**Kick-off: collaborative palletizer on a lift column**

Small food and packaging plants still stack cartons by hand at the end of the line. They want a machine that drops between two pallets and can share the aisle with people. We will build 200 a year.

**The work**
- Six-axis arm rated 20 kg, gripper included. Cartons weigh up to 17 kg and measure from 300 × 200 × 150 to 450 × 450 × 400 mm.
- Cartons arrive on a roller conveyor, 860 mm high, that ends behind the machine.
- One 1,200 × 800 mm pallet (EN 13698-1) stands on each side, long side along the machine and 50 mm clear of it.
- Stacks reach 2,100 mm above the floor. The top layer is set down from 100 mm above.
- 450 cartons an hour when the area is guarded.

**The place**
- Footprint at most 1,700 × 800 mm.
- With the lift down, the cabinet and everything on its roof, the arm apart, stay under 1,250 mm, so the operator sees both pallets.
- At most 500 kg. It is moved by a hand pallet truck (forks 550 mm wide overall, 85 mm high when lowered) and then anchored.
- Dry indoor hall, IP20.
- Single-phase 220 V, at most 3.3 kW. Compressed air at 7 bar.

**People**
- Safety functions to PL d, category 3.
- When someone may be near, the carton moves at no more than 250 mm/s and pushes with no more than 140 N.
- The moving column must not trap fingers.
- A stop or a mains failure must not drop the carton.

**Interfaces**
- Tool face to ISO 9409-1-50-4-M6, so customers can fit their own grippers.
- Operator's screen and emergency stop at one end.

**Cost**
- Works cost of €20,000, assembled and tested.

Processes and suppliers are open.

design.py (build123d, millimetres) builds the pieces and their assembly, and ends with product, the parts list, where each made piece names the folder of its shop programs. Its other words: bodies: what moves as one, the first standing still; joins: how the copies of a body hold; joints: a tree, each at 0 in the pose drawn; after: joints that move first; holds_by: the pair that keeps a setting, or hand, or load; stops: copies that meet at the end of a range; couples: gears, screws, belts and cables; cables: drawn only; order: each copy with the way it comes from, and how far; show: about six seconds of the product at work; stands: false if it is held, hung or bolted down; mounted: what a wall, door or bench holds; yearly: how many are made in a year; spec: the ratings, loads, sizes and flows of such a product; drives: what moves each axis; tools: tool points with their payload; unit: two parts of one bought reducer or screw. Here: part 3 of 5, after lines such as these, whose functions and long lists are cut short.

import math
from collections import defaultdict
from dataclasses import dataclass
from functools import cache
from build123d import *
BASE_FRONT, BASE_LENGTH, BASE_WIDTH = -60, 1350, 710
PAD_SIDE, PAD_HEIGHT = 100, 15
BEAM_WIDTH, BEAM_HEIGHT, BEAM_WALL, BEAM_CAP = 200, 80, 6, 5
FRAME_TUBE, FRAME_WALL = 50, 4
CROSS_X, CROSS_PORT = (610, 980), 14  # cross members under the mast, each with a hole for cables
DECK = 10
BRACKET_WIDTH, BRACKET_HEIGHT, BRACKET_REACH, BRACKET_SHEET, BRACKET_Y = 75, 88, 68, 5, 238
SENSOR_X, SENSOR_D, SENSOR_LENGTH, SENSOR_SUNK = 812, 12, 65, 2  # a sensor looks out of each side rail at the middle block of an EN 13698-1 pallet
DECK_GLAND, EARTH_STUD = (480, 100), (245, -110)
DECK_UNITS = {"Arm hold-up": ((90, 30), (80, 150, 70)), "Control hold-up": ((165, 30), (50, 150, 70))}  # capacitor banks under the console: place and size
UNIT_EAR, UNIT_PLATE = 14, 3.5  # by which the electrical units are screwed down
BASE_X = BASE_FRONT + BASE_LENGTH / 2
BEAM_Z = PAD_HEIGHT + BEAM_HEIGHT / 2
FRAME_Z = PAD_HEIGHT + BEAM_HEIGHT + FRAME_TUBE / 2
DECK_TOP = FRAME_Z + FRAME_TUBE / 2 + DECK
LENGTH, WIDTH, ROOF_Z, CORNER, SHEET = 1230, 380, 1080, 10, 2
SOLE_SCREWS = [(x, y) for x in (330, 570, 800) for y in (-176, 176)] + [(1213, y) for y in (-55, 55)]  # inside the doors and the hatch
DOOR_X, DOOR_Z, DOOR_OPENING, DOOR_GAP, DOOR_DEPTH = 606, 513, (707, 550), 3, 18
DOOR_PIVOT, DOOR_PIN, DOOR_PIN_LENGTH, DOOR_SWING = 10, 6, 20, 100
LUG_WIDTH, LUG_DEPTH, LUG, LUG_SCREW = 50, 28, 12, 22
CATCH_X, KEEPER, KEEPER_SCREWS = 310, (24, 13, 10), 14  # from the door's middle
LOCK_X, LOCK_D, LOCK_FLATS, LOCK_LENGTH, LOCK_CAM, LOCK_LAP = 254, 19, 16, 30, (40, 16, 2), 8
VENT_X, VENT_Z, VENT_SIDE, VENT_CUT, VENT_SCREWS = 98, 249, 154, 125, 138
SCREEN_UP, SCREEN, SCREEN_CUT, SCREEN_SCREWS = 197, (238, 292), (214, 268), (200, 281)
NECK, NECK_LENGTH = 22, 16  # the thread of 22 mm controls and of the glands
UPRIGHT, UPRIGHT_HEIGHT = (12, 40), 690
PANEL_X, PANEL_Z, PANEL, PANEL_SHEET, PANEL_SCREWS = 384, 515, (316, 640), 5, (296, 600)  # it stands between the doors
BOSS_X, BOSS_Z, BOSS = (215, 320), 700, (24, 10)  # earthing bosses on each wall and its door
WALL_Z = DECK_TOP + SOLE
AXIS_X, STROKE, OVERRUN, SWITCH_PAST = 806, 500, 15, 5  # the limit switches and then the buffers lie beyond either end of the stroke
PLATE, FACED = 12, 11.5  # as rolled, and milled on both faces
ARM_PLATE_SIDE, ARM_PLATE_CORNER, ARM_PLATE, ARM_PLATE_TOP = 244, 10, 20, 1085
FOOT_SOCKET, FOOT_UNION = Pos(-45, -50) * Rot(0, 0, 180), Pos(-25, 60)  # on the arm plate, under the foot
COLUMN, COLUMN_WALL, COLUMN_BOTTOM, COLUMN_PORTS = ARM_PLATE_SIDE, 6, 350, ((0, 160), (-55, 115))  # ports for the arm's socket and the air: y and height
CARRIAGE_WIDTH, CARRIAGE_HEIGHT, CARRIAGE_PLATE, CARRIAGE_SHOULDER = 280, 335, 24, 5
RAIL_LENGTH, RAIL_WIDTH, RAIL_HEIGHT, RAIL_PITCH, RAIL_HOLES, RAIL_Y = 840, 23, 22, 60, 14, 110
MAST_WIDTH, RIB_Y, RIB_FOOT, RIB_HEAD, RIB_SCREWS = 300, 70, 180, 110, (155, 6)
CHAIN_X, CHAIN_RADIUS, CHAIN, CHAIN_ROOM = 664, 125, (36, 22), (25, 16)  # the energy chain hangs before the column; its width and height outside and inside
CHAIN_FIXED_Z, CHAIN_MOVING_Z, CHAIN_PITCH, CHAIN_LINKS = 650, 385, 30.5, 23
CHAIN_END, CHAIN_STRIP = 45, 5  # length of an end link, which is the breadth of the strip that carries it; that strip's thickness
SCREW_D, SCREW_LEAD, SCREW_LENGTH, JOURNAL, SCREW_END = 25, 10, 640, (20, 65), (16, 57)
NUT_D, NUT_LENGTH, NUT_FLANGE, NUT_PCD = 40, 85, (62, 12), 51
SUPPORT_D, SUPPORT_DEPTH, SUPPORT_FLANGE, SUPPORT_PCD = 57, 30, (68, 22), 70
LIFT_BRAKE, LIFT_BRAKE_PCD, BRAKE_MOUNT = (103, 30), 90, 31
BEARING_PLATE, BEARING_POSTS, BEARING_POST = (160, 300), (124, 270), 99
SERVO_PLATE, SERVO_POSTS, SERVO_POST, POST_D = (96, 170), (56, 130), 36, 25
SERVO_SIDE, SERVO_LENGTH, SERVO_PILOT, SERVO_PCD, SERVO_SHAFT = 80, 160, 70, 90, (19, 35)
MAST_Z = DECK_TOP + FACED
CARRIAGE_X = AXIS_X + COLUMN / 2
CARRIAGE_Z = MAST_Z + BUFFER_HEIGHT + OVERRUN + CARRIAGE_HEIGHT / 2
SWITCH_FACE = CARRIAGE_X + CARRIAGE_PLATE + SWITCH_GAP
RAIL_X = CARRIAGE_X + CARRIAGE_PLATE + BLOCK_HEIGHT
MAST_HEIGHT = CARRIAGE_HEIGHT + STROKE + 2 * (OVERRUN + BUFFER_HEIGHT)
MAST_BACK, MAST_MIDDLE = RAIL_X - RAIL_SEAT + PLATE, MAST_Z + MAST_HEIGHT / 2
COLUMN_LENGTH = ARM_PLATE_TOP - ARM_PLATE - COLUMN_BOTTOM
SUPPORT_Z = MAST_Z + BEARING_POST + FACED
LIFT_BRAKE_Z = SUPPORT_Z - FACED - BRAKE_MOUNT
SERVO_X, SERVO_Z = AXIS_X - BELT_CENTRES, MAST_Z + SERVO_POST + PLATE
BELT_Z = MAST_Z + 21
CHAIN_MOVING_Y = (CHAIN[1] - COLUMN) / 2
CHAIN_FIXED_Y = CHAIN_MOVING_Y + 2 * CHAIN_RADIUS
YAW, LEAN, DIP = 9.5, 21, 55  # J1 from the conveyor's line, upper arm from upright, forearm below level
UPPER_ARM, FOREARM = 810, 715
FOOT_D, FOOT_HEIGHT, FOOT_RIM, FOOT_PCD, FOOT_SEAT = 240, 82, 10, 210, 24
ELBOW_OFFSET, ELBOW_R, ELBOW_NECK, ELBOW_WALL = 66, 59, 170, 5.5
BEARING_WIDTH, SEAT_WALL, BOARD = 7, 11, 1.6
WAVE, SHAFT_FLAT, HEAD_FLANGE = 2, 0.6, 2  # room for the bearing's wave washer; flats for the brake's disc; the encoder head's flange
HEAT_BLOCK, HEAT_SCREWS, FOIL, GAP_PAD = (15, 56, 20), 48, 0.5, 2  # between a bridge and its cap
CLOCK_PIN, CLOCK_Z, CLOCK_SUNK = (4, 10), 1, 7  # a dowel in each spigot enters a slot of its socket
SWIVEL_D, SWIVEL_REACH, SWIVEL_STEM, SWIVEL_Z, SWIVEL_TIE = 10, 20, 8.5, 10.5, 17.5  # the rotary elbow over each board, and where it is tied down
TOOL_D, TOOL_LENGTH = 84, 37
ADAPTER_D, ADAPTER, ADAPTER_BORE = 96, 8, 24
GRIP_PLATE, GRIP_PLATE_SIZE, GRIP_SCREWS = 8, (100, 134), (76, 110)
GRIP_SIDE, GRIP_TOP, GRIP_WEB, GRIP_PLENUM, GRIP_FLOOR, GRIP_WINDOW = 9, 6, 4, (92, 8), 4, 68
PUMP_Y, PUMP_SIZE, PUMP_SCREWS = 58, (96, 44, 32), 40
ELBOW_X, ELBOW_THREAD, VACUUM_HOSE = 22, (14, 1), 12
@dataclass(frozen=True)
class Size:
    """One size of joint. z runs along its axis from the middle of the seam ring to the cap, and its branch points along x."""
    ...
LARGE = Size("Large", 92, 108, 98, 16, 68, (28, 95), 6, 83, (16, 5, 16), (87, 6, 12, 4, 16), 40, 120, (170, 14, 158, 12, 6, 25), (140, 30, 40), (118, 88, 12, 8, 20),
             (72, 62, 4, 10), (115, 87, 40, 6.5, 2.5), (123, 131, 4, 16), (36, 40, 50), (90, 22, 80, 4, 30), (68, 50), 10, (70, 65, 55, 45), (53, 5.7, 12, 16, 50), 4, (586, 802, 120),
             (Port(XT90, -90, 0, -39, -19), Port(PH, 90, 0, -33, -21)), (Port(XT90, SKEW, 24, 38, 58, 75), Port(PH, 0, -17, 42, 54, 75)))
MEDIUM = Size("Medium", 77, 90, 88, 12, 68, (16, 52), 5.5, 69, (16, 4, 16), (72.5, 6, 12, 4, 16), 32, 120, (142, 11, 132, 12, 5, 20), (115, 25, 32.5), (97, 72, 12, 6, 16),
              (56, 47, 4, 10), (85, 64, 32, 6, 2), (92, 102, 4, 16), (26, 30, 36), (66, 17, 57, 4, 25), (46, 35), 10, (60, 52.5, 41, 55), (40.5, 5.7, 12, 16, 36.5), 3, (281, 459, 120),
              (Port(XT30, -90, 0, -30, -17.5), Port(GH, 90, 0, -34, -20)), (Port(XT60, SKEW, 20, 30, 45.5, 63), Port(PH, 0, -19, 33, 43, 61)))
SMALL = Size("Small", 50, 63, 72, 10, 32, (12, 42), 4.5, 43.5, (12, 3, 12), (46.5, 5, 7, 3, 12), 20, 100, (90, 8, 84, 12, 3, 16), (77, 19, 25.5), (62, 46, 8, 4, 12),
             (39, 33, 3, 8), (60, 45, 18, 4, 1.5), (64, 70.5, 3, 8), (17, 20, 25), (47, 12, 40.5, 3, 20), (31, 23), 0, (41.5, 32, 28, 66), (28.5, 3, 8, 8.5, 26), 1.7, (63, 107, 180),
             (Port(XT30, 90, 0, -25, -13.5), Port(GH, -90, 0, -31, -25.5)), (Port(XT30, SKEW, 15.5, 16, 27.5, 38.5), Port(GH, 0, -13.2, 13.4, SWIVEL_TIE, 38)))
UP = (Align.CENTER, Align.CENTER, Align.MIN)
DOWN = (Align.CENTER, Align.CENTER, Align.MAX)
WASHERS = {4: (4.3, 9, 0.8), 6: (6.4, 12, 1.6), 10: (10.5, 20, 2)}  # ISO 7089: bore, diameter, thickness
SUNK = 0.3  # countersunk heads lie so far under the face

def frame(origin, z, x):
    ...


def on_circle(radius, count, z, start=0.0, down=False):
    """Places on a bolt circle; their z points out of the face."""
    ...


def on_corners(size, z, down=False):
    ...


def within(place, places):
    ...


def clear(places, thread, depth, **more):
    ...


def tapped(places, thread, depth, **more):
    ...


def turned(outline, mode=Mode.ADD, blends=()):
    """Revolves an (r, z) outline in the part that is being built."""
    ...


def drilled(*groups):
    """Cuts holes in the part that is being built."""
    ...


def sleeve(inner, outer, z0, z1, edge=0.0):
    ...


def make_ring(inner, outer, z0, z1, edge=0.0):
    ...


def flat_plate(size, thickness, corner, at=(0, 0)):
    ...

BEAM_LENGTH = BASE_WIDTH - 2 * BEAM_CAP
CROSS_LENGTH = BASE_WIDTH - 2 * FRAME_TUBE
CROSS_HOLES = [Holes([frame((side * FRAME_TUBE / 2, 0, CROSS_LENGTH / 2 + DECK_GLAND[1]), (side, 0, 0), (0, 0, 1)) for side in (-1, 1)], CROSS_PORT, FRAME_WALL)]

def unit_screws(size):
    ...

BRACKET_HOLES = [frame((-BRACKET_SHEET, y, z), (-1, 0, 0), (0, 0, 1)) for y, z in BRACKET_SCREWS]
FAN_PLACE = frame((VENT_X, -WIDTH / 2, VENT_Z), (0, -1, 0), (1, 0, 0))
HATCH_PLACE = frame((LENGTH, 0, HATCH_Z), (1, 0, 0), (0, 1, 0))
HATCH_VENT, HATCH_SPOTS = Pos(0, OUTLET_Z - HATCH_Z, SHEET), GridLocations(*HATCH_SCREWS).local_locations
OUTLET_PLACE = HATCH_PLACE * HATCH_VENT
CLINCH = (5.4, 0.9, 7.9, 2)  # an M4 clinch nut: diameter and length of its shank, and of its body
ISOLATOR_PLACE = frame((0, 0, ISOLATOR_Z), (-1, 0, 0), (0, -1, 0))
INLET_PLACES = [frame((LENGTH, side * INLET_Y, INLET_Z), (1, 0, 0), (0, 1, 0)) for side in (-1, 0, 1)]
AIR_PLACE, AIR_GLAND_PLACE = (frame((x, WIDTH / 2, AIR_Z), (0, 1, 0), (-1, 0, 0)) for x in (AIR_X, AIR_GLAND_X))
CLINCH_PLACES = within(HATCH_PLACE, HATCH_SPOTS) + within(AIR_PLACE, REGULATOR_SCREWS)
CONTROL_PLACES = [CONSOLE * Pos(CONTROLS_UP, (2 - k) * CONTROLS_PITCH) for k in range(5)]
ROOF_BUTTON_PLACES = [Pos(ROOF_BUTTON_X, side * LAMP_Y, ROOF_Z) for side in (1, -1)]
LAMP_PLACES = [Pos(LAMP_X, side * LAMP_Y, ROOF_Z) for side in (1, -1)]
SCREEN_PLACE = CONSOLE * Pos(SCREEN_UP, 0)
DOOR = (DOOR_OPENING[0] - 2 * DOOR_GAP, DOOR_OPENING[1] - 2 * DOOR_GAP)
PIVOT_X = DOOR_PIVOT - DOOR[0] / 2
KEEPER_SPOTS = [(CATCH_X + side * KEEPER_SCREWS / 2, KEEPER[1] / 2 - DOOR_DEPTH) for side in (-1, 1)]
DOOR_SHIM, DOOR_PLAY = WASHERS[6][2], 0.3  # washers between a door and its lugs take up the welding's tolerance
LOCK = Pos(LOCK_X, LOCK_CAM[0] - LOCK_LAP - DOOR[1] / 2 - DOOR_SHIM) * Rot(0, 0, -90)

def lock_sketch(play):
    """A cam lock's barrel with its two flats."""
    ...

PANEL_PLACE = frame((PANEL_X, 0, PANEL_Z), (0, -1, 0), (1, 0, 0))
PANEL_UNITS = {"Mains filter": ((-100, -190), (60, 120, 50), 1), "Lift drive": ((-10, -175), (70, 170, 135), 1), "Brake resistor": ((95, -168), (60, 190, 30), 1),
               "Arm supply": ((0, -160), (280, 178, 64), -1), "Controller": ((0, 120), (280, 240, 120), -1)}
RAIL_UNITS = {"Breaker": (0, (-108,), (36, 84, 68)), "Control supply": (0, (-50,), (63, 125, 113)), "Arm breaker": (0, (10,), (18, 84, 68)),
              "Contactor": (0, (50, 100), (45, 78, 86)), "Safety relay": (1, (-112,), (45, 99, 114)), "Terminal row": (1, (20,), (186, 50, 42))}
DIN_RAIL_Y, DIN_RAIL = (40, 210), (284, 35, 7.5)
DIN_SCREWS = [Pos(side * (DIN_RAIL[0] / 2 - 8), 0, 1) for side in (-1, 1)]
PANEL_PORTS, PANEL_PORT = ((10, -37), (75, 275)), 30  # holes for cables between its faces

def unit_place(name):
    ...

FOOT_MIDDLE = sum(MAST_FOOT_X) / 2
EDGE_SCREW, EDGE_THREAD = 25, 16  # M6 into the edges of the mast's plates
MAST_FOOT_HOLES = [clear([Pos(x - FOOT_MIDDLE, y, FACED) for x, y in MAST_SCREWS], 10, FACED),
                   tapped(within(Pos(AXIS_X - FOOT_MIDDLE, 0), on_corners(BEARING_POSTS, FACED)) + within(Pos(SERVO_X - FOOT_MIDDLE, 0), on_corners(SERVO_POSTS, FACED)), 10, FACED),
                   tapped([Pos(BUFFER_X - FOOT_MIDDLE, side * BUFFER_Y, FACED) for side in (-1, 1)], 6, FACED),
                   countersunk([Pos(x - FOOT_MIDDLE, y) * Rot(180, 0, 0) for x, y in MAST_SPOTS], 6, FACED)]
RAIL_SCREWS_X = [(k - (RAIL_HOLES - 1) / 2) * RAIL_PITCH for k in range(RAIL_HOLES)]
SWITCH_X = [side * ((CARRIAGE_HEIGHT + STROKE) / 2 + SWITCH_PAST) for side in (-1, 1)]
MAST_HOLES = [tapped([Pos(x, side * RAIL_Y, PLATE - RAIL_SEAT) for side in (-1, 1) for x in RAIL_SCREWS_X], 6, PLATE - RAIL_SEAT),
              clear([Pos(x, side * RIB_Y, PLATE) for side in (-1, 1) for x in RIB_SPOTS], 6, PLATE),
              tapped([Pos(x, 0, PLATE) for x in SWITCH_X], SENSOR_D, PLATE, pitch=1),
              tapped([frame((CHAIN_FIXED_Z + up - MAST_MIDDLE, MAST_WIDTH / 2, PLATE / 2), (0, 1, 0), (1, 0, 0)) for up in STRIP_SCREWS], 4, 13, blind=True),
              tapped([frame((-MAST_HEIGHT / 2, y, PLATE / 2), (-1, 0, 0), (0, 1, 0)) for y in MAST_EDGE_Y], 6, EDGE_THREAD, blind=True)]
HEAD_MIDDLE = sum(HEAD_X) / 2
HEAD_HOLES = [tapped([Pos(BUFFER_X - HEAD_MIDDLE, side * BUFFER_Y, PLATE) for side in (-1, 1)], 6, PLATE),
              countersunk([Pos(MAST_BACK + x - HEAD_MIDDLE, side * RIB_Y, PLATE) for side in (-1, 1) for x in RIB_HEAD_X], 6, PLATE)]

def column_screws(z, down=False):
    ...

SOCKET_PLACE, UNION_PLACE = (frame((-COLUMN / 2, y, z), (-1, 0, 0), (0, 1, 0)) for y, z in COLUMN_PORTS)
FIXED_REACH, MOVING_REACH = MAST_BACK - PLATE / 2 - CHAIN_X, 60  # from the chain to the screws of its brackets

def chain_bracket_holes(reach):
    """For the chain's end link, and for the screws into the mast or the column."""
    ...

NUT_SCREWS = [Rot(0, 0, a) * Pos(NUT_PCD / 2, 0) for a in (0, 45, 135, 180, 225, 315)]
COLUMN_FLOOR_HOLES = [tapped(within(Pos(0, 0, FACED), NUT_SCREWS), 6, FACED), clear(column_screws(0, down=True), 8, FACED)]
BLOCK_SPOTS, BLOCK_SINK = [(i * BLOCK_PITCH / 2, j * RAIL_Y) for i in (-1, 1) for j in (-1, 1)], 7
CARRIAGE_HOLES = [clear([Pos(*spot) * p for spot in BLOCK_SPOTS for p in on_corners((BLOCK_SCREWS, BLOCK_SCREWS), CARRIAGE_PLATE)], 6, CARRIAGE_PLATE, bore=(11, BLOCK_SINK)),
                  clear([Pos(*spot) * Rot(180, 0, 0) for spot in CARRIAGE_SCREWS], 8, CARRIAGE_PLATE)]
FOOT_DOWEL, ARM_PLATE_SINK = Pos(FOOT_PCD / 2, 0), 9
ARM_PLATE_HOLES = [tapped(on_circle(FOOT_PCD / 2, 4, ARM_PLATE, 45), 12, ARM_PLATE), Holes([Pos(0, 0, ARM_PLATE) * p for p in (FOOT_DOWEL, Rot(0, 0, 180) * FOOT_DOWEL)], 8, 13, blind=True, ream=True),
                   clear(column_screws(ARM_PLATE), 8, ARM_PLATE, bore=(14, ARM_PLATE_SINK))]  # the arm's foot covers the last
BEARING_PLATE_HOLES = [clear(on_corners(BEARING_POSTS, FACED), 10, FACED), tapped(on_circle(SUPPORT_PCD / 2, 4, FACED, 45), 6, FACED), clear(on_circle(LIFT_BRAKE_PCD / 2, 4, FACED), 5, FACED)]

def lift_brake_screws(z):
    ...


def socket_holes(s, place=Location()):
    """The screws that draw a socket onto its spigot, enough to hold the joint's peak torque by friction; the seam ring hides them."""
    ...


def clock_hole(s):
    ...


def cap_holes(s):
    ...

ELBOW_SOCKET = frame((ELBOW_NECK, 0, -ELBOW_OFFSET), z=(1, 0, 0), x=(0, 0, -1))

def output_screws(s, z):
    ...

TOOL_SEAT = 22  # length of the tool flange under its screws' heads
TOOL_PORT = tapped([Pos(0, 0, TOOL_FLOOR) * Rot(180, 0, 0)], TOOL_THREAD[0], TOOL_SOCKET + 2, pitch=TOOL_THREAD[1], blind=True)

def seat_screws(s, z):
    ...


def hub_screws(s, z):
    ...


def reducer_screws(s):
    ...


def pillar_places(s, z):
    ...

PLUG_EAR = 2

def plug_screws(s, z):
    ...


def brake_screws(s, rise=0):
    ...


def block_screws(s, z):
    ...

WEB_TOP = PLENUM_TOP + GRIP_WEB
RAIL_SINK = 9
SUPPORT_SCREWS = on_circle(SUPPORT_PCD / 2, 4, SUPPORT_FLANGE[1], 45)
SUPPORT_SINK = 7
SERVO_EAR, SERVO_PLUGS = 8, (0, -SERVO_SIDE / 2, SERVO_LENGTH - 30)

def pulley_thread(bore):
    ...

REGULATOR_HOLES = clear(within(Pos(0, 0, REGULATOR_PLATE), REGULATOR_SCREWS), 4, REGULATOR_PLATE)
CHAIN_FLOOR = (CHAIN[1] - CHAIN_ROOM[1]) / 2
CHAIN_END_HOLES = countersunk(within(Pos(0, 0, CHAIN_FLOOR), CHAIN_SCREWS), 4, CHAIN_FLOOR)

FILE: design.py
def make_chain_end():
    """The chain's last link, and its foot with the comb that harness and hose are tied to."""
    with BuildPart() as end:
        Box(CHAIN[0], CHAIN_END, CHAIN_FLOOR, align=(Align.CENTER, Align.MIN, Align.MIN))
        with BuildSketch(Plane.XZ):
            with Locations((0, CHAIN[1] / 2)):
                Rectangle(*CHAIN)
                Rectangle(*CHAIN_ROOM, mode=Mode.SUBTRACT)
        extrude(amount=-CHAIN_PITCH / 2)
        with Locations((0, CHAIN_END)):
            with GridLocations(9, 0, 3, 1):
                Box(3, 16, 2 * CHAIN_FLOOR, mode=Mode.SUBTRACT)
        drilled(CHAIN_END_HOLES)
    return end.part


def make_barrel_sensor():
    return make_ring(0, SENSOR_D / 2, -SENSOR_LENGTH, 0, 0.5)


# ================================================================ bought units of the cabinet; each stands on the sheet's outer face, z = 0
def neck(bore=0):
    turned(sleeve(bore, NECK / 2, -NECK_LENGTH, 0))


def make_button_bezel():
    with BuildPart() as bezel:
        turned([(0, 0), (15, 0), (15, 7, 1.5), (11, 7), (11, 3), (0, 3)])
        neck()
    return bezel.part


def make_button_cap(flat=False):
    """Slightly proud of its bezel, or with a flat head that covers it."""
    with BuildPart() as cap:
        turned([(0, 3), (10.9, 3), *([(10.9, 8.5), (18, 8.5), (18, 12, 1), (0, 12)] if flat else [(10.9, 8.5, 1), (0, 8.5)])])
    return cap.part


def make_selector():
    with BuildPart() as selector:
        turned([(0, 0), (15, 0), (15, 11, 1.5), (12, 11), (12, 16, 1), (0, 16)])
        with BuildSketch(Plane.XY.offset(16)):
            SlotOverall(27, 8)
        extrude(amount=12, taper=4)
        neck()
    return selector.part


def make_emergency_stop():
    with BuildPart() as stop:
        turned([(0, 0), (15, 0), (15, 9, 1), (11, 9), (11, 19), (20, 21), (20, 29), (17, 32), (9, 34), (0, 34.5)])
        neck()
    return stop.part


LAMP_R, LAMP_BASE = 24, 22


def make_lamp_base():
    with BuildPart() as base:
        turned(sleeve(0, LAMP_R + 1, 0, LAMP_BASE, 1))
        neck()
    return base.part


def make_lamp_dome():
    with BuildPart() as dome:
        with BuildSketch(Plane.XZ):
            with BuildLine():
                crown = CenterArc((0, LAMP_BASE + 8), LAMP_R, 0, 90)
                Polyline(crown @ 1, (0, LAMP_BASE), (LAMP_R, LAMP_BASE), crown @ 0)
            make_face()
        revolve(axis=Axis.Z)
    return dome.part


def make_isolator_handle():
    with BuildPart() as handle:
        flat_plate((60, 60), 8, 5)
        turned([(0, 8), (27, 8), (27, 30, 2), (22, 30), (22, 20), (0, 20)])
        with BuildSketch(Plane.XY.offset(20)):
            SlotOverall(50, 11)
        extrude(amount=16, taper=3)
        neck()
    return handle.part


COLLAR = tapped([Pos(0, 0, -SHEET)], NECK, NECK_LENGTH - SHEET + 2, pitch=1.5)
BLOCK_END = -46


def make_contact_block(size=(30, 30), end=BLOCK_END):
    """It screws onto a control's neck and clamps the sheet."""
    with BuildPart() as block:
        turned(sleeve(0, 14.5, -20, -SHEET))
        with Locations((0, 0, -20)):
            Box(*size, -20 - end, align=DOWN)
        drilled(COLLAR)
    return block.part


ISOLATOR_END = -70


def make_isolator_body():
    return make_contact_block((50, 60), ISOLATOR_END)


def make_gland():
    with BuildPart() as gland:
        with BuildSketch():
            RegularPolygon(13.5, 6, major_radius=False)
        extrude(amount=6)
        turned([(0, 6), (12, 6), (12, 26, 3), (0, 26)])
        neck()
        Hole(6)
    return gland.part


PANEL_NUT, SENSOR_NUT = (NECK, 27, 6), (SENSOR_D, 17, 4)  # thread, across flats, height
BEZEL, SCREEN_DEPTH, GLASS = 7, 38, (206, 260)
SCREEN_THREADS = tapped(on_corners(SCREEN_SCREWS, 0, down=True), 3, 5.5)


def make_screen_case():
    with BuildPart() as case:
        flat_plate(SCREEN, BEZEL, 10)
        chamfer(case.faces().sort_by(Axis.Z)[-1].edges(), 1)
        Box(SCREEN_CUT[0] - 2, SCREEN_CUT[1] - 4, SCREEN_DEPTH, align=DOWN)
        with Locations((0, 0, BEZEL)):
            Box(GLASS[0] + 3, GLASS[1] + 3, 2, align=DOWN, mode=Mode.SUBTRACT)
        drilled(SCREEN_THREADS)
    return case.part


def make_screen_glass():
    with BuildPart() as glass:
        with Locations((0, 0, BEZEL - 2)):
            Box(*GLASS, 1.5, align=UP)
    return glass.part


GRILLE, SLATS = 10, 13
GRILLE_THREADS = tapped(on_corners((VENT_SCREWS, VENT_SCREWS), 0, down=True), 4, 9)


def make_grille():
    with BuildPart() as grille:
        flat_plate((VENT_SIDE, VENT_SIDE), GRILLE, 5)
        chamfer(grille.faces().sort_by(Axis.Z)[-1].edges(), 2)
        with GridLocations(0, 10, 1, SLATS):
            Box(VENT_CUT + 3, 5, 2 * GRILLE, mode=Mode.SUBTRACT)
        drilled(GRILLE_THREADS)
    return grille.part


FAN_SIDE, FAN_DEPTH = 120, 40


def make_fan_frame():
    with BuildPart() as fan:
        Box(FAN_SIDE, FAN_SIDE, FAN_DEPTH, align=DOWN)
        Hole(FAN_SIDE / 2 - 3)
        with Locations((0, 0, -FAN_DEPTH)):
            Cylinder(22, FAN_DEPTH - 6, align=UP)
            with PolarLocations(0, 2, 0, 180):
                Box(FAN_SIDE, 6, 4, align=UP)
        with Locations(*[Rot(0, 0, k * 72) * Pos(37, 0, -FAN_DEPTH / 2) * Rot(35, 0, 0) for k in range(5)]):
            Box(34, 26, 1.5)
    return fan.part


CATCH = (24, LUG_DEPTH + SHEET - DOOR_DEPTH, 14)


def make_door_catch():
    with BuildPart() as catch:
        with Locations((0, DOOR_DEPTH - SHEET)):
            Box(*CATCH, align=(Align.CENTER, Align.MIN, Align.MAX))
        drilled(clear([Pos(0, LUG_SCREW)], 5, CATCH[2]))
    return catch.part


KEEPER_HOLES = clear([Pos(side * KEEPER_SCREWS / 2, 0, -KEEPER[2]) * Rot(180, 0, 0) for side in (-1, 1)], 3, KEEPER[2])


def make_door_keeper():
    """The catch's coded actuator with its steel face; it hangs under the door's top flange."""
    with BuildPart() as keeper:
        Box(*KEEPER, align=DOWN)
        drilled(KEEPER_HOLES)
    return keeper.part

LOCK_HEAD, LOCK_PLUG, LOCK_NUT_SIZE, CAM_FACE = (23, 2.5), 13, (LOCK_D, 22, 3), -LOCK_LENGTH - 0.2
CAM_THREAD, CAM_SCREW, CAM_SCREW_HEAD = tapped([Pos(0, 0, CAM_FACE) * Rot(180, 0, 0)], 4, 8), 4.5, (7, 2.8)


def make_lock_barrel():
    with BuildPart() as barrel:
        extrude(lock_sketch(0), -LOCK_LENGTH)
        turned([(0, 0), (LOCK_HEAD[0] / 2, 0), (LOCK_HEAD[0] / 2, LOCK_HEAD[1], 1), (0, LOCK_HEAD[1])])
        Hole(LOCK_PLUG / 2 + 0.05)
    return barrel.part


def make_lock_plug():
    with BuildPart() as plug:
        turned(sleeve(0, LOCK_PLUG / 2, CAM_FACE, LOCK_HEAD[1]))
        Box(2.3, 7.8, 28, mode=Mode.SUBTRACT)  # keyway
        drilled(CAM_THREAD)
    return plug.part


def make_lock_cam():
    reach, width, thickness = LOCK_CAM
    with BuildPart() as cam:
        with BuildSketch(Plane.XY.offset(CAM_FACE)):
            with Locations(((reach - width / 2) / 2, 0)):
                RectangleRounded(reach + width / 2, width, 3)
        extrude(amount=-thickness)
        with BuildSketch(Plane.XY.offset(CAM_FACE - thickness)):
            RegularPolygon(CAM_SCREW_HEAD[0] / 2, 6, major_radius=False)
        extrude(amount=-CAM_SCREW_HEAD[1])
        turned(sleeve(0, CAM_THREAD.d / 2, CAM_FACE, CAM_FACE + CAM_SCREW))  # its screw is drawn as part of it
    return cam.part


def make_clinch_nut():
    shank, sunk, body, height = CLINCH
    with BuildPart() as nut:
        turned([(2, -sunk), (shank / 2, -sunk), (shank / 2, 0), (body / 2, 0), (body / 2, height), (2, height)])
    return nut.part


def make_panel_unit(name):
    width, height, depth = size = (PANEL_UNITS | DECK_UNITS)[name][1]
    with BuildPart() as unit:
        Box(width, height + 2 * UNIT_EAR, UNIT_PLATE, align=UP)
        Box(width, height, depth, align=UP)
        with Locations((0, 0, depth)):
            with GridLocations(10, 0, int(width / 14), 1):
                Box(4, 0.5 * height, 3, mode=Mode.SUBTRACT)  # cooling slots
            with GridLocations(0, height - 24, 1, 2):
                Box(width - 16, 12, 8, align=UP)  # terminals
        drilled(clear(unit_screws(size), 4, UNIT_PLATE))
    return unit.part


LUG_RING, LUG_BARREL = 1.5, (5, 10, 24)  # the earth lug's thickness; radius, start and end of its barrel


def make_earth_lug():
    r, start, end = LUG_BARREL
    with BuildPart() as lug:
        with BuildSketch():
            SlotCenterPoint((0, start / 2), (0, start), 12)
            Circle(3.2, mode=Mode.SUBTRACT)
        extrude(amount=LUG_RING)
        with Locations(frame((0, start, r + 0.5), (0, 1, 0), (1, 0, 0))):
            Cylinder(r, end - start, align=UP)
    return lug.part


def make_grommet(hole, sheet):
    r = hole / 2
    with BuildPart() as grommet:
        turned([(r - 2, -2.5, 1), (r + 3, -2.5, 1), (r + 3, 0), (r, 0), (r, sheet), (r + 3, sheet), (r + 3, sheet + 2.5, 1), (r - 2, sheet + 2.5, 1)])
    return grommet.part


def make_din_rail():
    length, width, height = DIN_RAIL
    half = [(13.5, 0), (13.5, height - 1), (width / 2, height - 1), (width / 2, height), (12.5, height), (12.5, 1)]
    with BuildPart() as rail:
        with BuildSketch(Plane.YZ):
            Polygon(*half, *[(-y, z) for y, z in half[::-1]], align=None)
        extrude(amount=length / 2, both=True)
        drilled(clear(DIN_SCREWS, 4, 1))
    return rail.part


def make_rail_unit(name):
    (width, height, depth), (_, span, rise) = RAIL_UNITS[name][2], DIN_RAIL
    with BuildPart() as unit:
        with Locations((0, 0, rise)):
            Box(width, height, 0.7 * depth, align=UP)
            Box(width, 0.55 * height, depth, align=UP)
            Box(width, span + 1.6, 5, align=DOWN)  # the foot clips behind the rail's lips
            Box(width, span, 1, align=DOWN, mode=Mode.SUBTRACT)
            Box(width, span - 0.8, 5, align=DOWN, mode=Mode.SUBTRACT)
    return unit.part


# ================================================================ layout: where each copy sits, what it moves with, and when it is fitted
PLACES, BODIES, SCREWS, JOINS = defaultdict(list), {"frame": []}, {}, []
# Cap screws are of class 12.9. All screws in metal but those of the earth lugs go in with medium threadlocker, which also seals those in the arm's skin.
SCREW_KINDS = {"ISO4762": "Cap screw", "ISO10642": "Countersunk screw", "ISO7380": "Button screw", "ISO4026": "Set screw"}
X, Y, Z = Vector(1, 0, 0), Vector(0, 1, 0), Vector(0, 0, 1)


def fit(name, body, *places):
    """Places copies of a piece on a body, and gives their names."""
    first = len(PLACES[name]) + 1
    PLACES[name] += places
    copies = [f"{name}-{first + k}" for k in range(len(places))]
    BODIES.setdefault(body, []).extend(copies)
    return copies


def out_of(place):
    return place.z_axis.direction


def put(copies, way=None, travel=40, then=()):
    """A step of the order. Seen from its place, a copy leaves by that way, then by any further moves."""
    if then:
        return [{"put": list(copies), "path": [list(move) for move in (way * travel, *then)]}]
    return [{"put": list(copies), **({"from": list(way), "travel": travel} if way is not None else {})}]


def group(name, steps, way, travel, then=()):
    return [{"group": name, "steps": steps}, *put(["@" + name], way, travel, then)]


def screw_in(body, places, thread, length, standard="ISO4762", then=()):
    """Places screws, and gives one step for each direction that they come from."""
    name = f"{SCREW_KINDS[standard]} M{thread}x{length}"
    SCREWS[name] = (standard, thread, length)
    ways = defaultdict(list)
    for copy, place in zip(fit(name, body, *[p * Pos(0, 0, -SUNK * (standard == "ISO10642")) for p in places]), places):
        ways[tuple(round(v, 6) for v in out_of(place))].append(copy)
    return [step for way, copies in ways.items() for step in put(copies, Vector(way), length + 2, then)]


def screw_on_washers(body, places, thread, length, standard="ISO4762", then=()):
    washers = put(fit(f"Washer M{thread}", body, *places), out_of(places[0]), length + 2, then)
    return washers + screw_in(body, [p * Pos(0, 0, WASHERS[thread][2]) for p in places], thread, length, standard, then)


def fit_sensor(name, place, seat):
    """A barrel sensor is screwed in from behind, set, and locked by its nut, which bears so far behind its face."""
    return put(fit(name, "frame", place), -out_of(place), SENSOR_LENGTH) + put(fit("Sensor nut", "frame", place * Pos(0, 0, -seat - SENSOR_NUT[2])), -out_of(place), 25)


def fit_lug(body, place, then=()):
    return put(fit("Earth lug", body, place), out_of(place), 10, then) + screw_in(body, [place * Pos(0, 0, LUG_RING)], 6, 10, then=then)


def join(how, firsts, seconds):
    JOINS.extend([a, b, how] for a in firsts for b in seconds)


def one_by_one(copies, way, travel=40):
    return [step for copy in copies for step in put([copy], way, travel)]


def fit_base():
    beam_x = [BASE_X + side * (BASE_LENGTH - BEAM_WIDTH) / 2 for side in (-1, 1)]
    half_x, half_y = (BASE_LENGTH - FRAME_TUBE) / 2, (BASE_WIDTH - FRAME_TUBE) / 2
    sides = fit("Side rail", "frame", *[frame((BASE_X - BASE_LENGTH / 2, k * half_y, FRAME_Z), X, -k * Y) for k in (-1, 1)])
    ends = fit("End rail", "frame", *[frame((BASE_X + k * half_x, -BASE_WIDTH / 2, FRAME_Z), Y, -k * X) for k in (-1, 1)])
    crosses = fit("Cross member", "frame", *[frame((x, -CROSS_LENGTH / 2, FRAME_Z), Y, X) for x in CROSS_X])
    steps = put(sides[:1]) + one_by_one(ends + crosses, Z, 60) + put(sides[1:], Y, 60)
    join("weld", sides, ends + crosses)
    for k, x, end in zip((-1, 1), beam_x, ends):
        beam = fit("Base beam", "frame", frame((x, k * BEAM_LENGTH / 2, BEAM_Z), -k * Y, -k * X))
        caps = fit("Beam cap", "frame", *[frame((x, j * BEAM_LENGTH / 2, BEAM_Z), j * Y, X) for j in (-1, 1)])
        pads = fit("Floor pad", "frame", *[Pos(x, j * (BASE_WIDTH / 2 - PAD_SIDE), 0) for j in (-1, 1)])
        steps += group(f"beam {k + 1}", put(beam) + put(caps[:1], -Y) + put(caps[1:], Y) + put(pads, -Z), -Z, 40)
        join("weld", beam, caps + pads + sides + [end])
    deck = fit("Deck", "frame", Pos(BASE_X, 0, DECK_TOP - DECK))
    uprights = fit("Panel upright", "frame", *[Pos(PANEL_X + k * PANEL_SCREWS[0] / 2, UPRIGHT[1] / 2, DECK_TOP) for k in (-1, 1)])
    join("weld", deck, sides + ends + crosses + uprights)
    steps = group("base", steps + put(deck, Z) + put(uprights, Z), None, 0)
    for k in (-1, 1):
        places = [frame((BASE_X + k * BASE_LENGTH / 2, j * BRACKET_Y, 0), Z, -k * X) for j in (-1, 1)]
        steps += put(fit("Floor bracket", "frame", *places), k * X) + screw_in("frame", [p * h for p in places for h in BRACKET_HOLES], 6, 12, "ISO7380")
        steps += fit_sensor("Pallet sensor", frame((SENSOR_X, k * (BASE_WIDTH / 2 - SENSOR_SUNK), FRAME_Z), k * Y, X), FRAME_TUBE - SENSOR_SUNK)
    grommets = fit("Frame grommet", "frame", *within(PLACES["Cross member"][0], [p * Pos(0, 0, -FRAME_WALL) for p in CROSS_HOLES[0].places]))
    steps += [{"put": grommets, "in_place": "opened"}]  # folded and pushed into their holes
    return steps + put(fit("Gland", "frame", Pos(*DECK_GLAND, DECK_TOP)), Z, 20)


def fit_mast():
    head_place = Pos(HEAD_MIDDLE, 0, MAST_Z + MAST_HEIGHT)
    foot_place, plate_place = Pos(FOOT_MIDDLE, 0, DECK_TOP), frame((MAST_BACK, 0, MAST_MIDDLE), -X, Z)
    foot, plate, head = fit("Mast foot", "frame", foot_place), fit("Mast plate", "frame", plate_place), fit("Mast head", "frame", head_place)
    ribs = fit("Mast rib", "frame", *[frame((MAST_BACK, k * RIB_Y + PLATE / 2, MAST_Z), -Y, X) for k in (-1, 1)])
    steps = put(plate) + put(ribs, X) + screw_in("frame", within(plate_place, MAST_HOLES[1].places), 6, EDGE_SCREW)
    steps += put(foot, -Z) + screw_in("frame", within(foot_place, MAST_FOOT_HOLES[3].places), 6, EDGE_SCREW, "ISO10642")
    steps = group("mast", steps, Z, MAST_HEIGHT) + screw_on_washers("frame", within(foot_place, MAST_FOOT_HOLES[0].places), 10, 25, then=[Z * MAST_HEIGHT])
    for k in (-1, 1):
        rail = frame((RAIL_X, k * RAIL_Y, MAST_MIDDLE), -X, Z)
        steps += put(fit("Guide rail", "frame", rail), -X, 30) + screw_in("frame", [rail * Pos(x, 0, RAIL_HEIGHT - RAIL_SINK) for x in RAIL_SCREWS_X], 6, 25)
    steps += put(fit("Buffer", "frame", *within(foot_place, MAST_FOOT_HOLES[2].places)), Z, 15)
    for x in SWITCH_X:
        steps += fit_sensor("Limit switch", frame((SWITCH_FACE, 0, MAST_MIDDLE + x), -X, Z), MAST_BACK - SWITCH_FACE)
    buffers = fit("Buffer", "frame", *[head_place * p * Pos(0, 0, -PLATE) * Rot(180, 0, 0) for p in HEAD_HOLES[0].places])
    steps += fit_carriage() + fit_column() + fit_chain() + group("mast head", put(head) + put(buffers, -Z, 15), Z, 50)
    return steps + screw_in("frame", within(head_place, HEAD_HOLES[1].places), 6, EDGE_SCREW, "ISO10642")


def fit_pulley(name, body, x, bore):
    place = Pos(x, 0, BELT_Z)
    return put(fit(name, body, place), -Z, 30) + screw_in(body, [place * pulley_thread(bore).places[0]], 4, 6, "ISO4026")


COLUMN_PLACE, PLATE_PLACE = Pos(AXIS_X, 0, COLUMN_BOTTOM), Pos(AXIS_X, 0, ARM_PLATE_TOP)
CARRIAGE_PLACE = frame((CARRIAGE_X + CARRIAGE_PLATE, 0, CARRIAGE_Z), -X, Z)


def fit_screw(nut_place):
    """From below: the ball screw, its support, the brake that holds it whatever becomes of the belt, and its pulley."""
    support, brake = Pos(AXIS_X, 0, SUPPORT_Z), Pos(AXIS_X, 0, LIFT_BRAKE_Z)
    steps = group("ball screw", put(fit("Ball screw", "lift screw", support * Pos(0, 0, SUPPORT_FLANGE[1])) + fit("Ball nut", "column", nut_place)), -Z, SCREW_LENGTH)
    steps += screw_in("column", [nut_place * p * Pos(0, 0, -NUT_FLANGE[1]) * Rot(180, 0, 0) for p in NUT_SCREWS], 6, 20)
    bearing = put(fit("Bearing plate", "frame", support * Pos(0, 0, -FACED))) + put(fit("Support housing", "frame", support) + fit("Support rings", "lift screw", support), Z, 50)
    bearing += screw_in("frame", within(support * Pos(0, 0, -SUPPORT_SINK), SUPPORT_SCREWS), 6, 25)
    bearing += put(fit("Brake mount", "frame", brake), -Z) + screw_in("frame", within(support * Pos(0, 0, -FACED), BEARING_PLATE_HOLES[2].places), 5, 20)
    steps += group("screw support", bearing, -Z, 140) + put(fit("Lock nut", "lift screw", support * Pos(0, 0, -SUPPORT_DEPTH - 1)), -Z, 80)
    steps += put(fit("Lift brake", "frame", brake) + fit("Lift brake rotor", "lift screw", brake), -Z, 70) + screw_in("frame", within(brake, lift_brake_screws(-LIFT_BRAKE[1])), 5, 40)
    return steps + fit_pulley("Screw pulley", "lift screw", AXIS_X, SCREW_END[0])


def fit_carriage():
    """The blocks go onto the rails first, and the plate is screwed to them where they stand."""
    steps = []
    for z, y in BLOCK_SPOTS:
        steps += put(fit("Guide block", "column", frame((RAIL_X, y, CARRIAGE_Z + z), -X, Z)), Z, MAST_HEIGHT)
    return steps + put(fit("Carriage plate", "column", CARRIAGE_PLACE), -X) + screw_in("column", within(CARRIAGE_PLACE * Pos(0, 0, -BLOCK_SINK), CARRIAGE_HOLES[0].places), 6, 25)


def fit_chain():
    """One bracket lies on the mast's far edge, the other on the column's near side."""
    steps = []
    for name, body, side, y, z, reach in (("Fixed", "frame", 1, CHAIN_FIXED_Y, CHAIN_FIXED_Z, -FIXED_REACH), ("Moving", "column", -1, CHAIN_MOVING_Y, CHAIN_MOVING_Z, MOVING_REACH)):
        place = frame((CHAIN_X, y + side * CHAIN[1] / 2, z), side * Y, -side * X)
        end = place * Rot(0, 180, 0)
        bracket = put(fit(f"{name} chain bracket", body, place)) + put(fit("Energy chain end", body, end), -side * Y) + screw_in(body, within(end, CHAIN_END_HOLES.places), 4, 8, "ISO10642")
        steps += group(f"{name.lower()} chain end", bracket, side * Y, 40) + screw_in(body, within(place, chain_bracket_holes(reach)[1].places), 4, 16, "ISO10642")
    return steps


def fit_column():
    axis, nut_place, top = Pos(AXIS_X, 0), COLUMN_PLACE * Pos(0, 0, -FACED), COLUMN_PLACE * Pos(0, 0, COLUMN_LENGTH)
    steps = put(fit("Column", "column", COLUMN_PLACE)) + put(fit("Arm socket", "column", COLUMN_PLACE * SOCKET_PLACE) + fit("Air union", "column", COLUMN_PLACE * UNION_PLACE), -X, 15)
    steps += put(fit("Arm plate", "column", top), Z) + screw_in("column", within(top, column_screws(ARM_PLATE - ARM_PLATE_SINK)), 8, 35)
    steps += put(fit("Arm socket", "column", PLATE_PLACE * FOOT_SOCKET) + fit("Foot union", "column", PLATE_PLACE * FOOT_UNION), Z, 15)
    steps += put(fit("Column floor", "column", nut_place), -Z) + screw_in("column", within(nut_place, COLUMN_FLOOR_HOLES[1].places), 8, 35)
    steps = group("column", steps + fit_screw(nut_place), Z, MAST_HEIGHT) + screw_in("column", within(CARRIAGE_PLACE, CARRIAGE_HOLES[1].places), 8, 35, then=[X * 60])
    for k, place in enumerate(within(axis, on_corners(BEARING_POSTS, MAST_Z))):
        steps += put(fit("Long post", "frame", place), Y * (k % 2 * 2 - 1), 40)
    steps += screw_in("frame", within(axis, on_corners(BEARING_POSTS, SUPPORT_Z)), 10, 120)
    servo = Pos(SERVO_X, 0, SERVO_Z)
    motor = put(fit("Servo plate", "frame", servo * Pos(0, 0, -PLATE))) + put(fit("Servo case", "frame", servo) + fit("Servo rotor", "lift motor", servo), Z, 60)
    motor += screw_in("frame", within(servo, on_circle(SERVO_PCD / 2, 4, SERVO_EAR, 45)), 5, 20) + fit_pulley("Motor pulley", "lift motor", SERVO_X, SERVO_SHAFT[0])
    steps += put(fit("Short post", "frame", *within(servo, on_corners(SERVO_POSTS, MAST_Z - SERVO_Z))), Z) + group("servo", motor, Z, 60)
    steps += [{"put": fit("Belt", "frame", axis * Pos(0, 0, BELT_Z)), "in_place": "wound"}]  # endless: it is slipped over the pulleys with the servo slid in
    return steps + screw_on_washers("frame", within(servo, on_corners(SERVO_POSTS, 0)), 10, SERVO_POST + PLATE + 12)


def rail_place(k):
    return PANEL_PLACE * Pos(0, DIN_RAIL_Y[k], PANEL_SHEET)


def fit_panel():
    steps = put(fit("Electrical panel", "frame", PANEL_PLACE))
    steps += [{"put": fit("Grommet", "frame", *[PANEL_PLACE * Pos(*p) for p in PANEL_PORTS]), "in_place": "opened"}]  # folded and pushed into their holes
    for name, (_, size, _) in PANEL_UNITS.items():
        place = PANEL_PLACE * unit_place(name)
        steps += put(fit(name, "frame", place), out_of(place)) + screw_in("frame", within(place, unit_screws(size)), 4, 8)
    rails = fit("DIN rail", "frame", rail_place(0), rail_place(1))
    steps += put(rails, -Y) + screw_on_washers("frame", [rail_place(k) * p for k in (0, 1) for p in DIN_SCREWS], 4, 6, "ISO7380")
    for name, (k, spots, _) in RAIL_UNITS.items():
        units = fit(name, "frame", *[rail_place(k) * Pos(x, 0) for x in spots])
        join("snap", units, [rails[k]])
        steps += put(units, -Y)
    steps = group("panel", steps, -Y, 150) + screw_in("frame", within(PANEL_PLACE, on_corners(PANEL_SCREWS, PANEL_SHEET)), 5, 12)
    for name, (spot, size) in DECK_UNITS.items():
        place = Pos(*spot, DECK_TOP)
        steps += put(fit(name, "frame", place), Z) + screw_in("frame", within(place, unit_screws(size)), 4, 10)
    return steps + fit_lug("frame", Pos(*EARTH_STUD, DECK_TOP))


DOOR_PLACES = {"near door": frame((DOOR_X, -WIDTH / 2, DOOR_Z), -Y, X), "far door": frame((DOOR_X, WIDTH / 2, DOOR_Z), Y, X)}
LOCKS = {"near door": "near lock", "far door": "far lock"}


def lug_place(door, x, end):
    """On the wall's inside at the top (1) or the bottom (-1) of a door; z points away from the door."""
    inward = -out_of(door)
    spot = door.position + X * x + inward * SHEET + Z * end * (DOOR[1] / 2 + DOOR_SHIM + DOOR_PLAY * (end > 0))
    return frame(spot, Z * end, inward.cross(Z * end))


def boss_place(door, x):
    """On the inside of a door or of its wall; z points into the cabinet and y down."""
    inward = -out_of(door)
    return frame(Vector(x, door.position.Y, BOSS_Z) + inward * SHEET, inward, inward.cross(Z))


def fit_boss(body, place, sheet):
    boss = fit("Earth boss", body, place)
    join("weld", boss, sheet)
    return put(boss, out_of(place), 10)


def fit_door(name, lugs, pivots, catch):
    """The catch on its lug; the door with its keeper, earth lug and lock; then its pins."""
    door, under = DOOR_PLACES[name], Pos(0, 0, -CATCH[2]) * Rot(180, 0, 0)
    leaf, on_door, lock, out = fit("Door", name, door), boss_place(door, BOSS_X[1]), door * LOCK, out_of(door)
    keeper = Pos(door.position + X * CATCH_X + out * KEEPER_SPOTS[0][1] + Z * (DOOR[1] / 2 - SHEET))
    steps = put(fit("Door catch", "frame", catch), -Z, 20) + screw_in("frame", [catch * Pos(0, LUG_SCREW) * under], 5, 20)
    leaf = put(leaf) + fit_boss(name, on_door, leaf) + fit_lug(name, on_door * Pos(0, 0, BOSS[1]))
    leaf += put(fit("Door keeper", name, keeper), -Z, 20) + screw_in(name, within(keeper, KEEPER_HOLES.places), 3, KEEPER[2] + SHEET)
    leaf += put(fit("Lock barrel", name, lock) + fit("Lock plug", LOCKS[name], lock), out) + put(fit("Barrel nut", name, lock * Pos(0, 0, -SHEET - LOCK_NUT_SIZE[2])), -out)
    steps += group(name, leaf, out, 40) + put(fit("Lock cam", LOCKS[name], lock), -out, CAM_SCREW + 0.3, [X * 15, out * 1.5, X * 315, Z * 50 - out * 55, X * 100])  # by way of the hatch, as the door is drawn shut
    for lug, place, play in zip(lugs, pivots, (0, DOOR_PLAY)):
        steps += put(fit("Washer M6", "frame", place * Pos(0, DOOR_PIVOT - SHEET, -DOOR_SHIM - play)), -out)
        pin = fit("Door pin", "frame", place * Pos(0, DOOR_PIVOT - SHEET, LUG - DOOR_PIN_LENGTH))
        join("press", pin, [lug])
        steps += put(pin, out_of(place), DOOR_PIN_LENGTH + 2, [-out * 18, X * 930, -out * 60, X * 100] if play else ())
    return steps


def fit_vent(place, *parts):
    steps = put([copy for part in parts for copy in fit(part, "frame", place)], out_of(place), 50)
    return steps, [place * p * Pos(0, 0, -SHEET) * Rot(180, 0, 0) for p in on_corners((VENT_SCREWS, VENT_SCREWS), 0)]


def fit_hatch():
    grille, screws = fit_vent(OUTLET_PLACE, "Outlet grille")
    steps = group("hatch", put(fit("Rear hatch", "frame", HATCH_PLACE)) + grille + screw_in("frame", screws, 4, 10), X, 40)
    return steps + screw_in("frame", within(HATCH_PLACE * Pos(0, 0, SHEET), HATCH_SPOTS), 4, 8, "ISO7380")


def fit_cabinet():
    here, sole_place, inside = Location(), Pos(LENGTH / 2, 0, DECK_TOP), Pos(0, 0, -SHEET) * Rot(180, 0, 0)
    sole, front, rear, roof = fit("Sole", "frame", sole_place), fit("Front wall", "frame", here), fit("Rear wall", "frame", here), fit("Roof", "frame", here)
    nuts = fit("Clinch nut", "frame", *[p * inside for p in CLINCH_PLACES])
    join("weld", front + rear, sole + roof)
    join("weld", front, rear)
    join("press", nuts, rear)
    steps, doors = put(sole) + put(front, Z) + put(rear, Z) + put(nuts[:len(HATCH_SPOTS)], -X, 10) + put(nuts[len(HATCH_SPOTS):], -Y, 10), []
    for (name, door), sheet, lock_end in zip(DOOR_PLACES.items(), front + rear, (-1, 1)):
        pivots, catch, on_wall = [lug_place(door, PIVOT_X, end) for end in (-1, 1)], lug_place(door, CATCH_X, 1), boss_place(door, BOSS_X[0])
        lugs = fit("Door lug", "frame", *pivots, catch, lug_place(door, LOCK_X, lock_end))
        join("weld", [sheet], lugs)
        steps += put(lugs, -out_of(door)) + fit_boss("frame", on_wall, [sheet])
        doors += fit_lug("frame", on_wall * Pos(0, 0, BOSS[1]), [X * 150, out_of(door) * 100]) + fit_door(name, lugs, pivots, catch)
    steps += put(roof, Z)
    case, glass = fit("Screen case", "frame", SCREEN_PLACE), fit("Screen glass", "frame", SCREEN_PLACE)
    join("glue", glass, case)
    steps += group("screen", put(case) + put(glass, out_of(SCREEN_PLACE)), out_of(SCREEN_PLACE), 60)
    steps += screw_in("frame", [SCREEN_PLACE * p * inside for p in on_corners(SCREEN_SCREWS, 0)], 3, 6, then=[-Z * ROOF_Z])
    buttons = zip(CONTROL_PLACES[2:] + ROOF_BUTTON_PLACES, ("Red", "Green", "Blue", "White", "White"))
    controls = [(CONTROL_PLACES[0], ["Selector"], "Contact block"), (CONTROL_PLACES[1], ["Emergency stop"], "Contact block"),
                *[(p, ["Button bezel", f"{colour} button"], "Contact block") for p, colour in buttons], *[(p, ["Lamp base", f"{colour} dome"], "Panel nut") for p, colour in zip(LAMP_PLACES, ("Grey", "Green"))],
                (ISOLATOR_PLACE, ["Isolator handle"], "Isolator body"), *[(p, ["Gland"], "Panel nut") for p in (*INLET_PLACES, AIR_GLAND_PLACE)]]
    for place, parts, behind in controls:
        steps += put([copy for part in parts for copy in fit(part, "frame", place)], out_of(place), 25) + put(fit(behind, "frame", place * Pos(0, 0, -SHEET - PANEL_NUT[2]) if behind == "Panel nut" else place), -out_of(place), 60, [-Z * ROOF_Z])
    fan, screws = fit_vent(FAN_PLACE, "Inlet grille", "Fan")
    steps = group("cabinet", steps + fan + screw_in("frame", screws, 4, 10, then=[Y * 50 + X * 10, -Z * ROOF_Z]), Z, ROOF_Z)
    for x, y in SOLE_SCREWS:
        steps += screw_in("frame", [Pos(x, y, WALL_Z)], 8, 20, then=[Z * 150, Y * y if abs(x - DOOR_X) < DOOR[0] / 2 else X * 100])
    steps += put(fit("Air regulator", "frame", AIR_PLACE), Y) + screw_in("frame", within(AIR_PLACE, REGULATOR_HOLES.places), 4, 8)
    return steps + doors + fit_hatch()


def arm_frames():
    """The six joints as they stand: origin in the seam, z toward the cap, x along the branch."""
    yaw, lean, dip = (math.radians(a) for a in (YAW, LEAN, DIP))
    ahead, aside = Vector(math.cos(yaw), math.sin(yaw), 0), Vector(math.sin(yaw), -math.cos(yaw), 0)
    upper, fore = ahead * math.sin(lean) + Z * math.cos(lean), ahead * math.cos(dip) - Z * math.sin(dip)
    base = Vector(AXIS_X, 0, ARM_PLATE_TOP + FOOT_HEIGHT)
    shoulder = base + (Z + aside) * LARGE.seam
    elbow = shoulder + aside * (LARGE.seam - MEDIUM.seam) + upper * UPPER_ARM
    wrist = elbow + aside * (SMALL.seam - ELBOW_OFFSET) + fore * FOREARM
    bend = wrist + (aside + ahead) * SMALL.seam
    tool = bend + (ahead - Z) * SMALL.seam
    return [frame(base, Z, aside), frame(shoulder, aside, upper), frame(elbow, aside, -upper), frame(wrist, -aside, -fore), frame(bend, -ahead, -aside), frame(tool, Z, -ahead)], frame(elbow, aside, fore)


(J1, J2, J3, J4, J5, J6), ELBOW = arm_frames()
FOOT, FLANGE = Pos(J1.position), Pos(J6.position)
GRIP = FLANGE * Pos(0, 0, -TOOL_LENGTH - ADAPTER - GRIP_PLATE)


@dataclass(frozen=True)
class Joint:
    name: str
    size: Size
    place: Location
    body: str  # carries the housing
    output_body: str
    output_place: Location

JOINTS = [Joint("J1", LARGE, J1, "shoulder", "column", FOOT), Joint("J2", LARGE, J2, "upper arm", "shoulder", J1 * LARGE.branch), Joint("J3", MEDIUM, J3, "upper arm", "forearm", ELBOW),
          Joint("J4", SMALL, J4, "forearm", "wrist 1", J5 * SMALL.branch), Joint("J5", SMALL, J5, "wrist 1", "wrist 2", J6 * SMALL.branch), Joint("J6", SMALL, J6, "wrist 2", "tool", FLANGE)]
DRIVE_PARTS = {}


def fit_clock_pin(s, place, body, spigot):
    spot = place * clock_hole(s).places[0]
    pin = fit("Clocking dowel", body, spot * Pos(0, 0, -CLOCK_SUNK))
    join("press", pin, spigot)
    return put(pin, out_of(spot), CLOCK_PIN[1])


def fit_drive(joint, way):
    """Builds a joint's drive on its reducer, slides it into the housing, adds the board from behind, and brings the housing on from that way."""
    s, here, body, out, rotor = joint.size, joint.place, joint.body, joint.output_body, f"{joint.name} rotor"
    back, parts, brake = out_of(here), DRIVE_PARTS.setdefault(joint.name, {}), "Swing" if out == "column" else s.name

    def part(name, on=body, place=None, kind=s.name):
        parts[name] = fit(f"{kind} {name}", on, place or (joint.output_place if on == out else here))
        return parts[name]

    steps = put(part("circular spline") + part("flexspline", out) + part("wave generator", rotor))
    steps += group(f"{joint.name} shaft", put(part("rotor shaft", rotor)) + put(part("rotor", rotor), back, 100), back, 40) + screw_in(rotor, within(here, hub_screws(s, s.hub_end + s.hub[2])), *s.hub[2:], then=[back * 60])
    motor = put(part("motor seat")) + put(part("stator") + part("windings"), -back, 70) + put(part("motor plug"), back) + screw_in(body, within(here, plug_screws(s, s.seat_end + PLUG_EAR)), 3, 8)
    steps += group(f"{joint.name} motor", motor, back, 115) + screw_in(body, within(here, seat_screws(s, s.rear + s.seat_flange)), *s.seat[2:])
    steps += put(part("bearing inner", rotor) + part("bearing outer"), back) + put(part("wave washer"), back) + put(part("brake magnet", kind=brake) + part("brake disc", rotor, kind=brake), back)
    steps += put(part("motor encoder ring", rotor), back) + put(part("cable tube", out), -back, s.ring_end) + put(part("output encoder ring", out), back)
    steps += put(part("encoder head"), back) + screw_in(body, within(here, brake_screws(s, HEAD_FLANGE)), *s.brake[3:])
    steps += put(fit(f"{s.name} pillar", body, *within(here, pillar_places(s, s.seat_end))), back, 10)
    steps = put(part("housing")) + group(f"{joint.name} drive", steps, -back, s.top) + screw_in(body, within(here, reducer_screws(s)), *s.flange[4:])
    board = put(part("drive board", place=here * Pos(0, 0, s.board_z)))
    if s.rib:
        foot = here * Pos(s.block_x, 0, s.board_z + BOARD)
        block, pad = fit("Heat block", body, foot * Pos(0, 0, FOIL)), fit("Gap pad", body, foot * Pos(0, 0, FOIL + HEAT_BLOCK[2]))
        join("glue", pad, block)  # by its own adhesive face
        board += put(fit("Heat foil", body, foot), back) + put(block, back) + screw_in(body, within(here, block_screws(s, s.board_z)), 3, 10, "ISO7380") + put(pad, back)
    steps += group(f"{joint.name} board", board, back, 50) + screw_in(body, within(here, pillar_places(s, s.board_z + BOARD)), 3, 6, "ISO7380")
    if out == "tool":
        steps += put(fit("Tool flange", out, FLANGE), -back) + screw_in(out, within(FLANGE, output_screws(s, s.lip - TOOL_SEAT)), s.output[3], TOOL_SEAT + 8)
    else:
        steps += put(part("output flange", out), -back) + screw_in(out, within(joint.output_place, output_screws(s, s.lip - s.web)), *s.output[3:])
        steps += fit_clock_pin(s, joint.output_place, out, parts["output flange"])
    for how, a, b in (("glue", "rotor", "rotor shaft"), ("glue", "stator", "motor seat"), ("glue", "cable tube", "flexspline"), ("press", "bearing inner", "rotor shaft"),
                      ("press", "motor encoder ring", "rotor shaft"), ("press", "output encoder ring", "cable tube")):
        join(how, parts[a], parts[b])
    return group(joint.name, steps, way, 40)


def close_socket(s, place, body, host):
    ring = fit(f"{s.name} seam ring", body, place)
    join("press", ring, host)  # it grips by its own stretch
    return screw_in(body, socket_holes(s, place).places, *s.radial[1:], "ISO10642") + [{"put": ring, "in_place": "opened"}]  # endless: it waits on the link and is rolled over the screws


def fit_link(name, body, first, second, start, end, root=None):
    """An arm tube with a fitting welded into each end. root: the first of them, if it isn't the usual one."""
    near, far = root or fit(f"{first.name} tube fitting", body, start), fit(f"{second.name} tube fitting", body, end)
    tube = fit(name, body, start * Pos(0, 0, first.fitting_end))
    join("weld", tube, near + far)
    steps = put(near) + put(tube, out_of(start)) + put(far, out_of(start)) + fit_clock_pin(first, start, body, near) + fit_clock_pin(second, end, body, far)
    return group(name.lower(), steps, out_of(start), 60)


def fit_leads(joint):
    """Each plug goes into its socket and is tied down behind, so that neither twist nor pull reaches its contacts; then the rotary elbow."""
    s, board, steps, ties = joint.size, joint.place * Pos(0, 0, joint.size.board_z), [], []
    for port in s.shaft_ports[joint.output_body == "tool":] + s.branch_ports:
        place = board * port.at(port.mouth, 0, BOARD)
        steps += put(fit(f"{port.plug.name} plug", joint.body, place), place.x_axis.direction, port.plug.size[2])
        ties += fit(f"{port.plug.name} tie", joint.body, board * port.at(port.tie))
    elbow = fit("Rotary elbow", joint.body, board * Pos(0, 0, SWIVEL_Z))
    ties += fit("Elbow tie", joint.body, board * Pos(SWIVEL_TIE, 0))
    join("tie", ties, DRIVE_PARTS[joint.name]["drive board"])
    join("tie", ties[-1:], elbow)
    return steps + put(elbow, out_of(board), 20) + [{"put": ties, "in_place": "tied"}]


def fit_arm():
    def branch(joint):
        return close_socket(joint.size, joint.place * joint.size.branch, joint.body, DRIVE_PARTS[joint.name]["housing"])

    j1, j2, j3, j4, j5, j6 = JOINTS
    dowels = fit("Foot dowel", "column", *[Pos(AXIS_X, 0, ARM_PLATE_TOP - ARM_PLATE - 12) * p for p in ARM_PLATE_HOLES[1].places])
    join("press", dowels, ["Arm plate-1"])
    foot, elbow, neck = fit("Foot", "column", FOOT), fit("Elbow", "forearm", ELBOW), ELBOW * ELBOW_SOCKET
    steps = put(dowels, Z) + put(foot, Z) + screw_in("column", within(FOOT, on_circle(FOOT_PCD / 2, 4, FOOT_SEAT - FOOT_HEIGHT, 45)), 12, 40)
    steps += fit_drive(j1, Z) + close_socket(LARGE, FOOT, "column", foot)
    steps += fit_drive(j2, out_of(J2)) + branch(j1)
    steps += fit_link("Upper arm tube", "upper arm", LARGE, MEDIUM, J2 * LARGE.branch, J3 * MEDIUM.branch) + branch(j2)
    steps += fit_drive(j3, -out_of(J3 * MEDIUM.branch)) + branch(j3)
    steps += put(elbow, -out_of(J3)) + close_socket(MEDIUM, ELBOW, "forearm", elbow)
    root = fit("Root fitting", "forearm", neck)
    join("glue", root, elbow)  # epoxy, 44 deep: 1.6 MPa of shear when J3's brake stops the loaded arm
    steps += fit_link("Forearm tube", "forearm", SMALL, SMALL, neck, J4 * SMALL.branch, root) + close_socket(SMALL, neck, "forearm", elbow)
    for joint in (j4, j5, j6):
        steps += fit_drive(joint, -out_of(joint.place * SMALL.branch)) + branch(joint)
    for joint in JOINTS:
        s, back = joint.size, out_of(joint.place)
        cap = put(fit(f"{s.name} cap", joint.body, joint.place)) + [{"put": fit(f"{s.name} cap seal", joint.body, joint.place), "in_place": "opened"}]  # stretched into its groove
        steps += fit_leads(joint) + group(f"{joint.name} cap", cap, back, 20) + screw_in(joint.body, within(joint.place, cap_holes(s).places), *s.cap[3:], "ISO10642")
    return steps


PUMP_PLACES = [GRIP * Rot(0, 0, turn) * Pos(0, PUMP_Y, -GRIP_TOP) for turn in (0, 180)]
ELBOW_PLACES = [GRIP * Rot(0, 0, turn) * Pos(ELBOW_X, 0, WEB_TOP) for turn in (0, 180)]
TOOL_PORT_PLACE = FLANGE * TOOL_PORT.places[0]
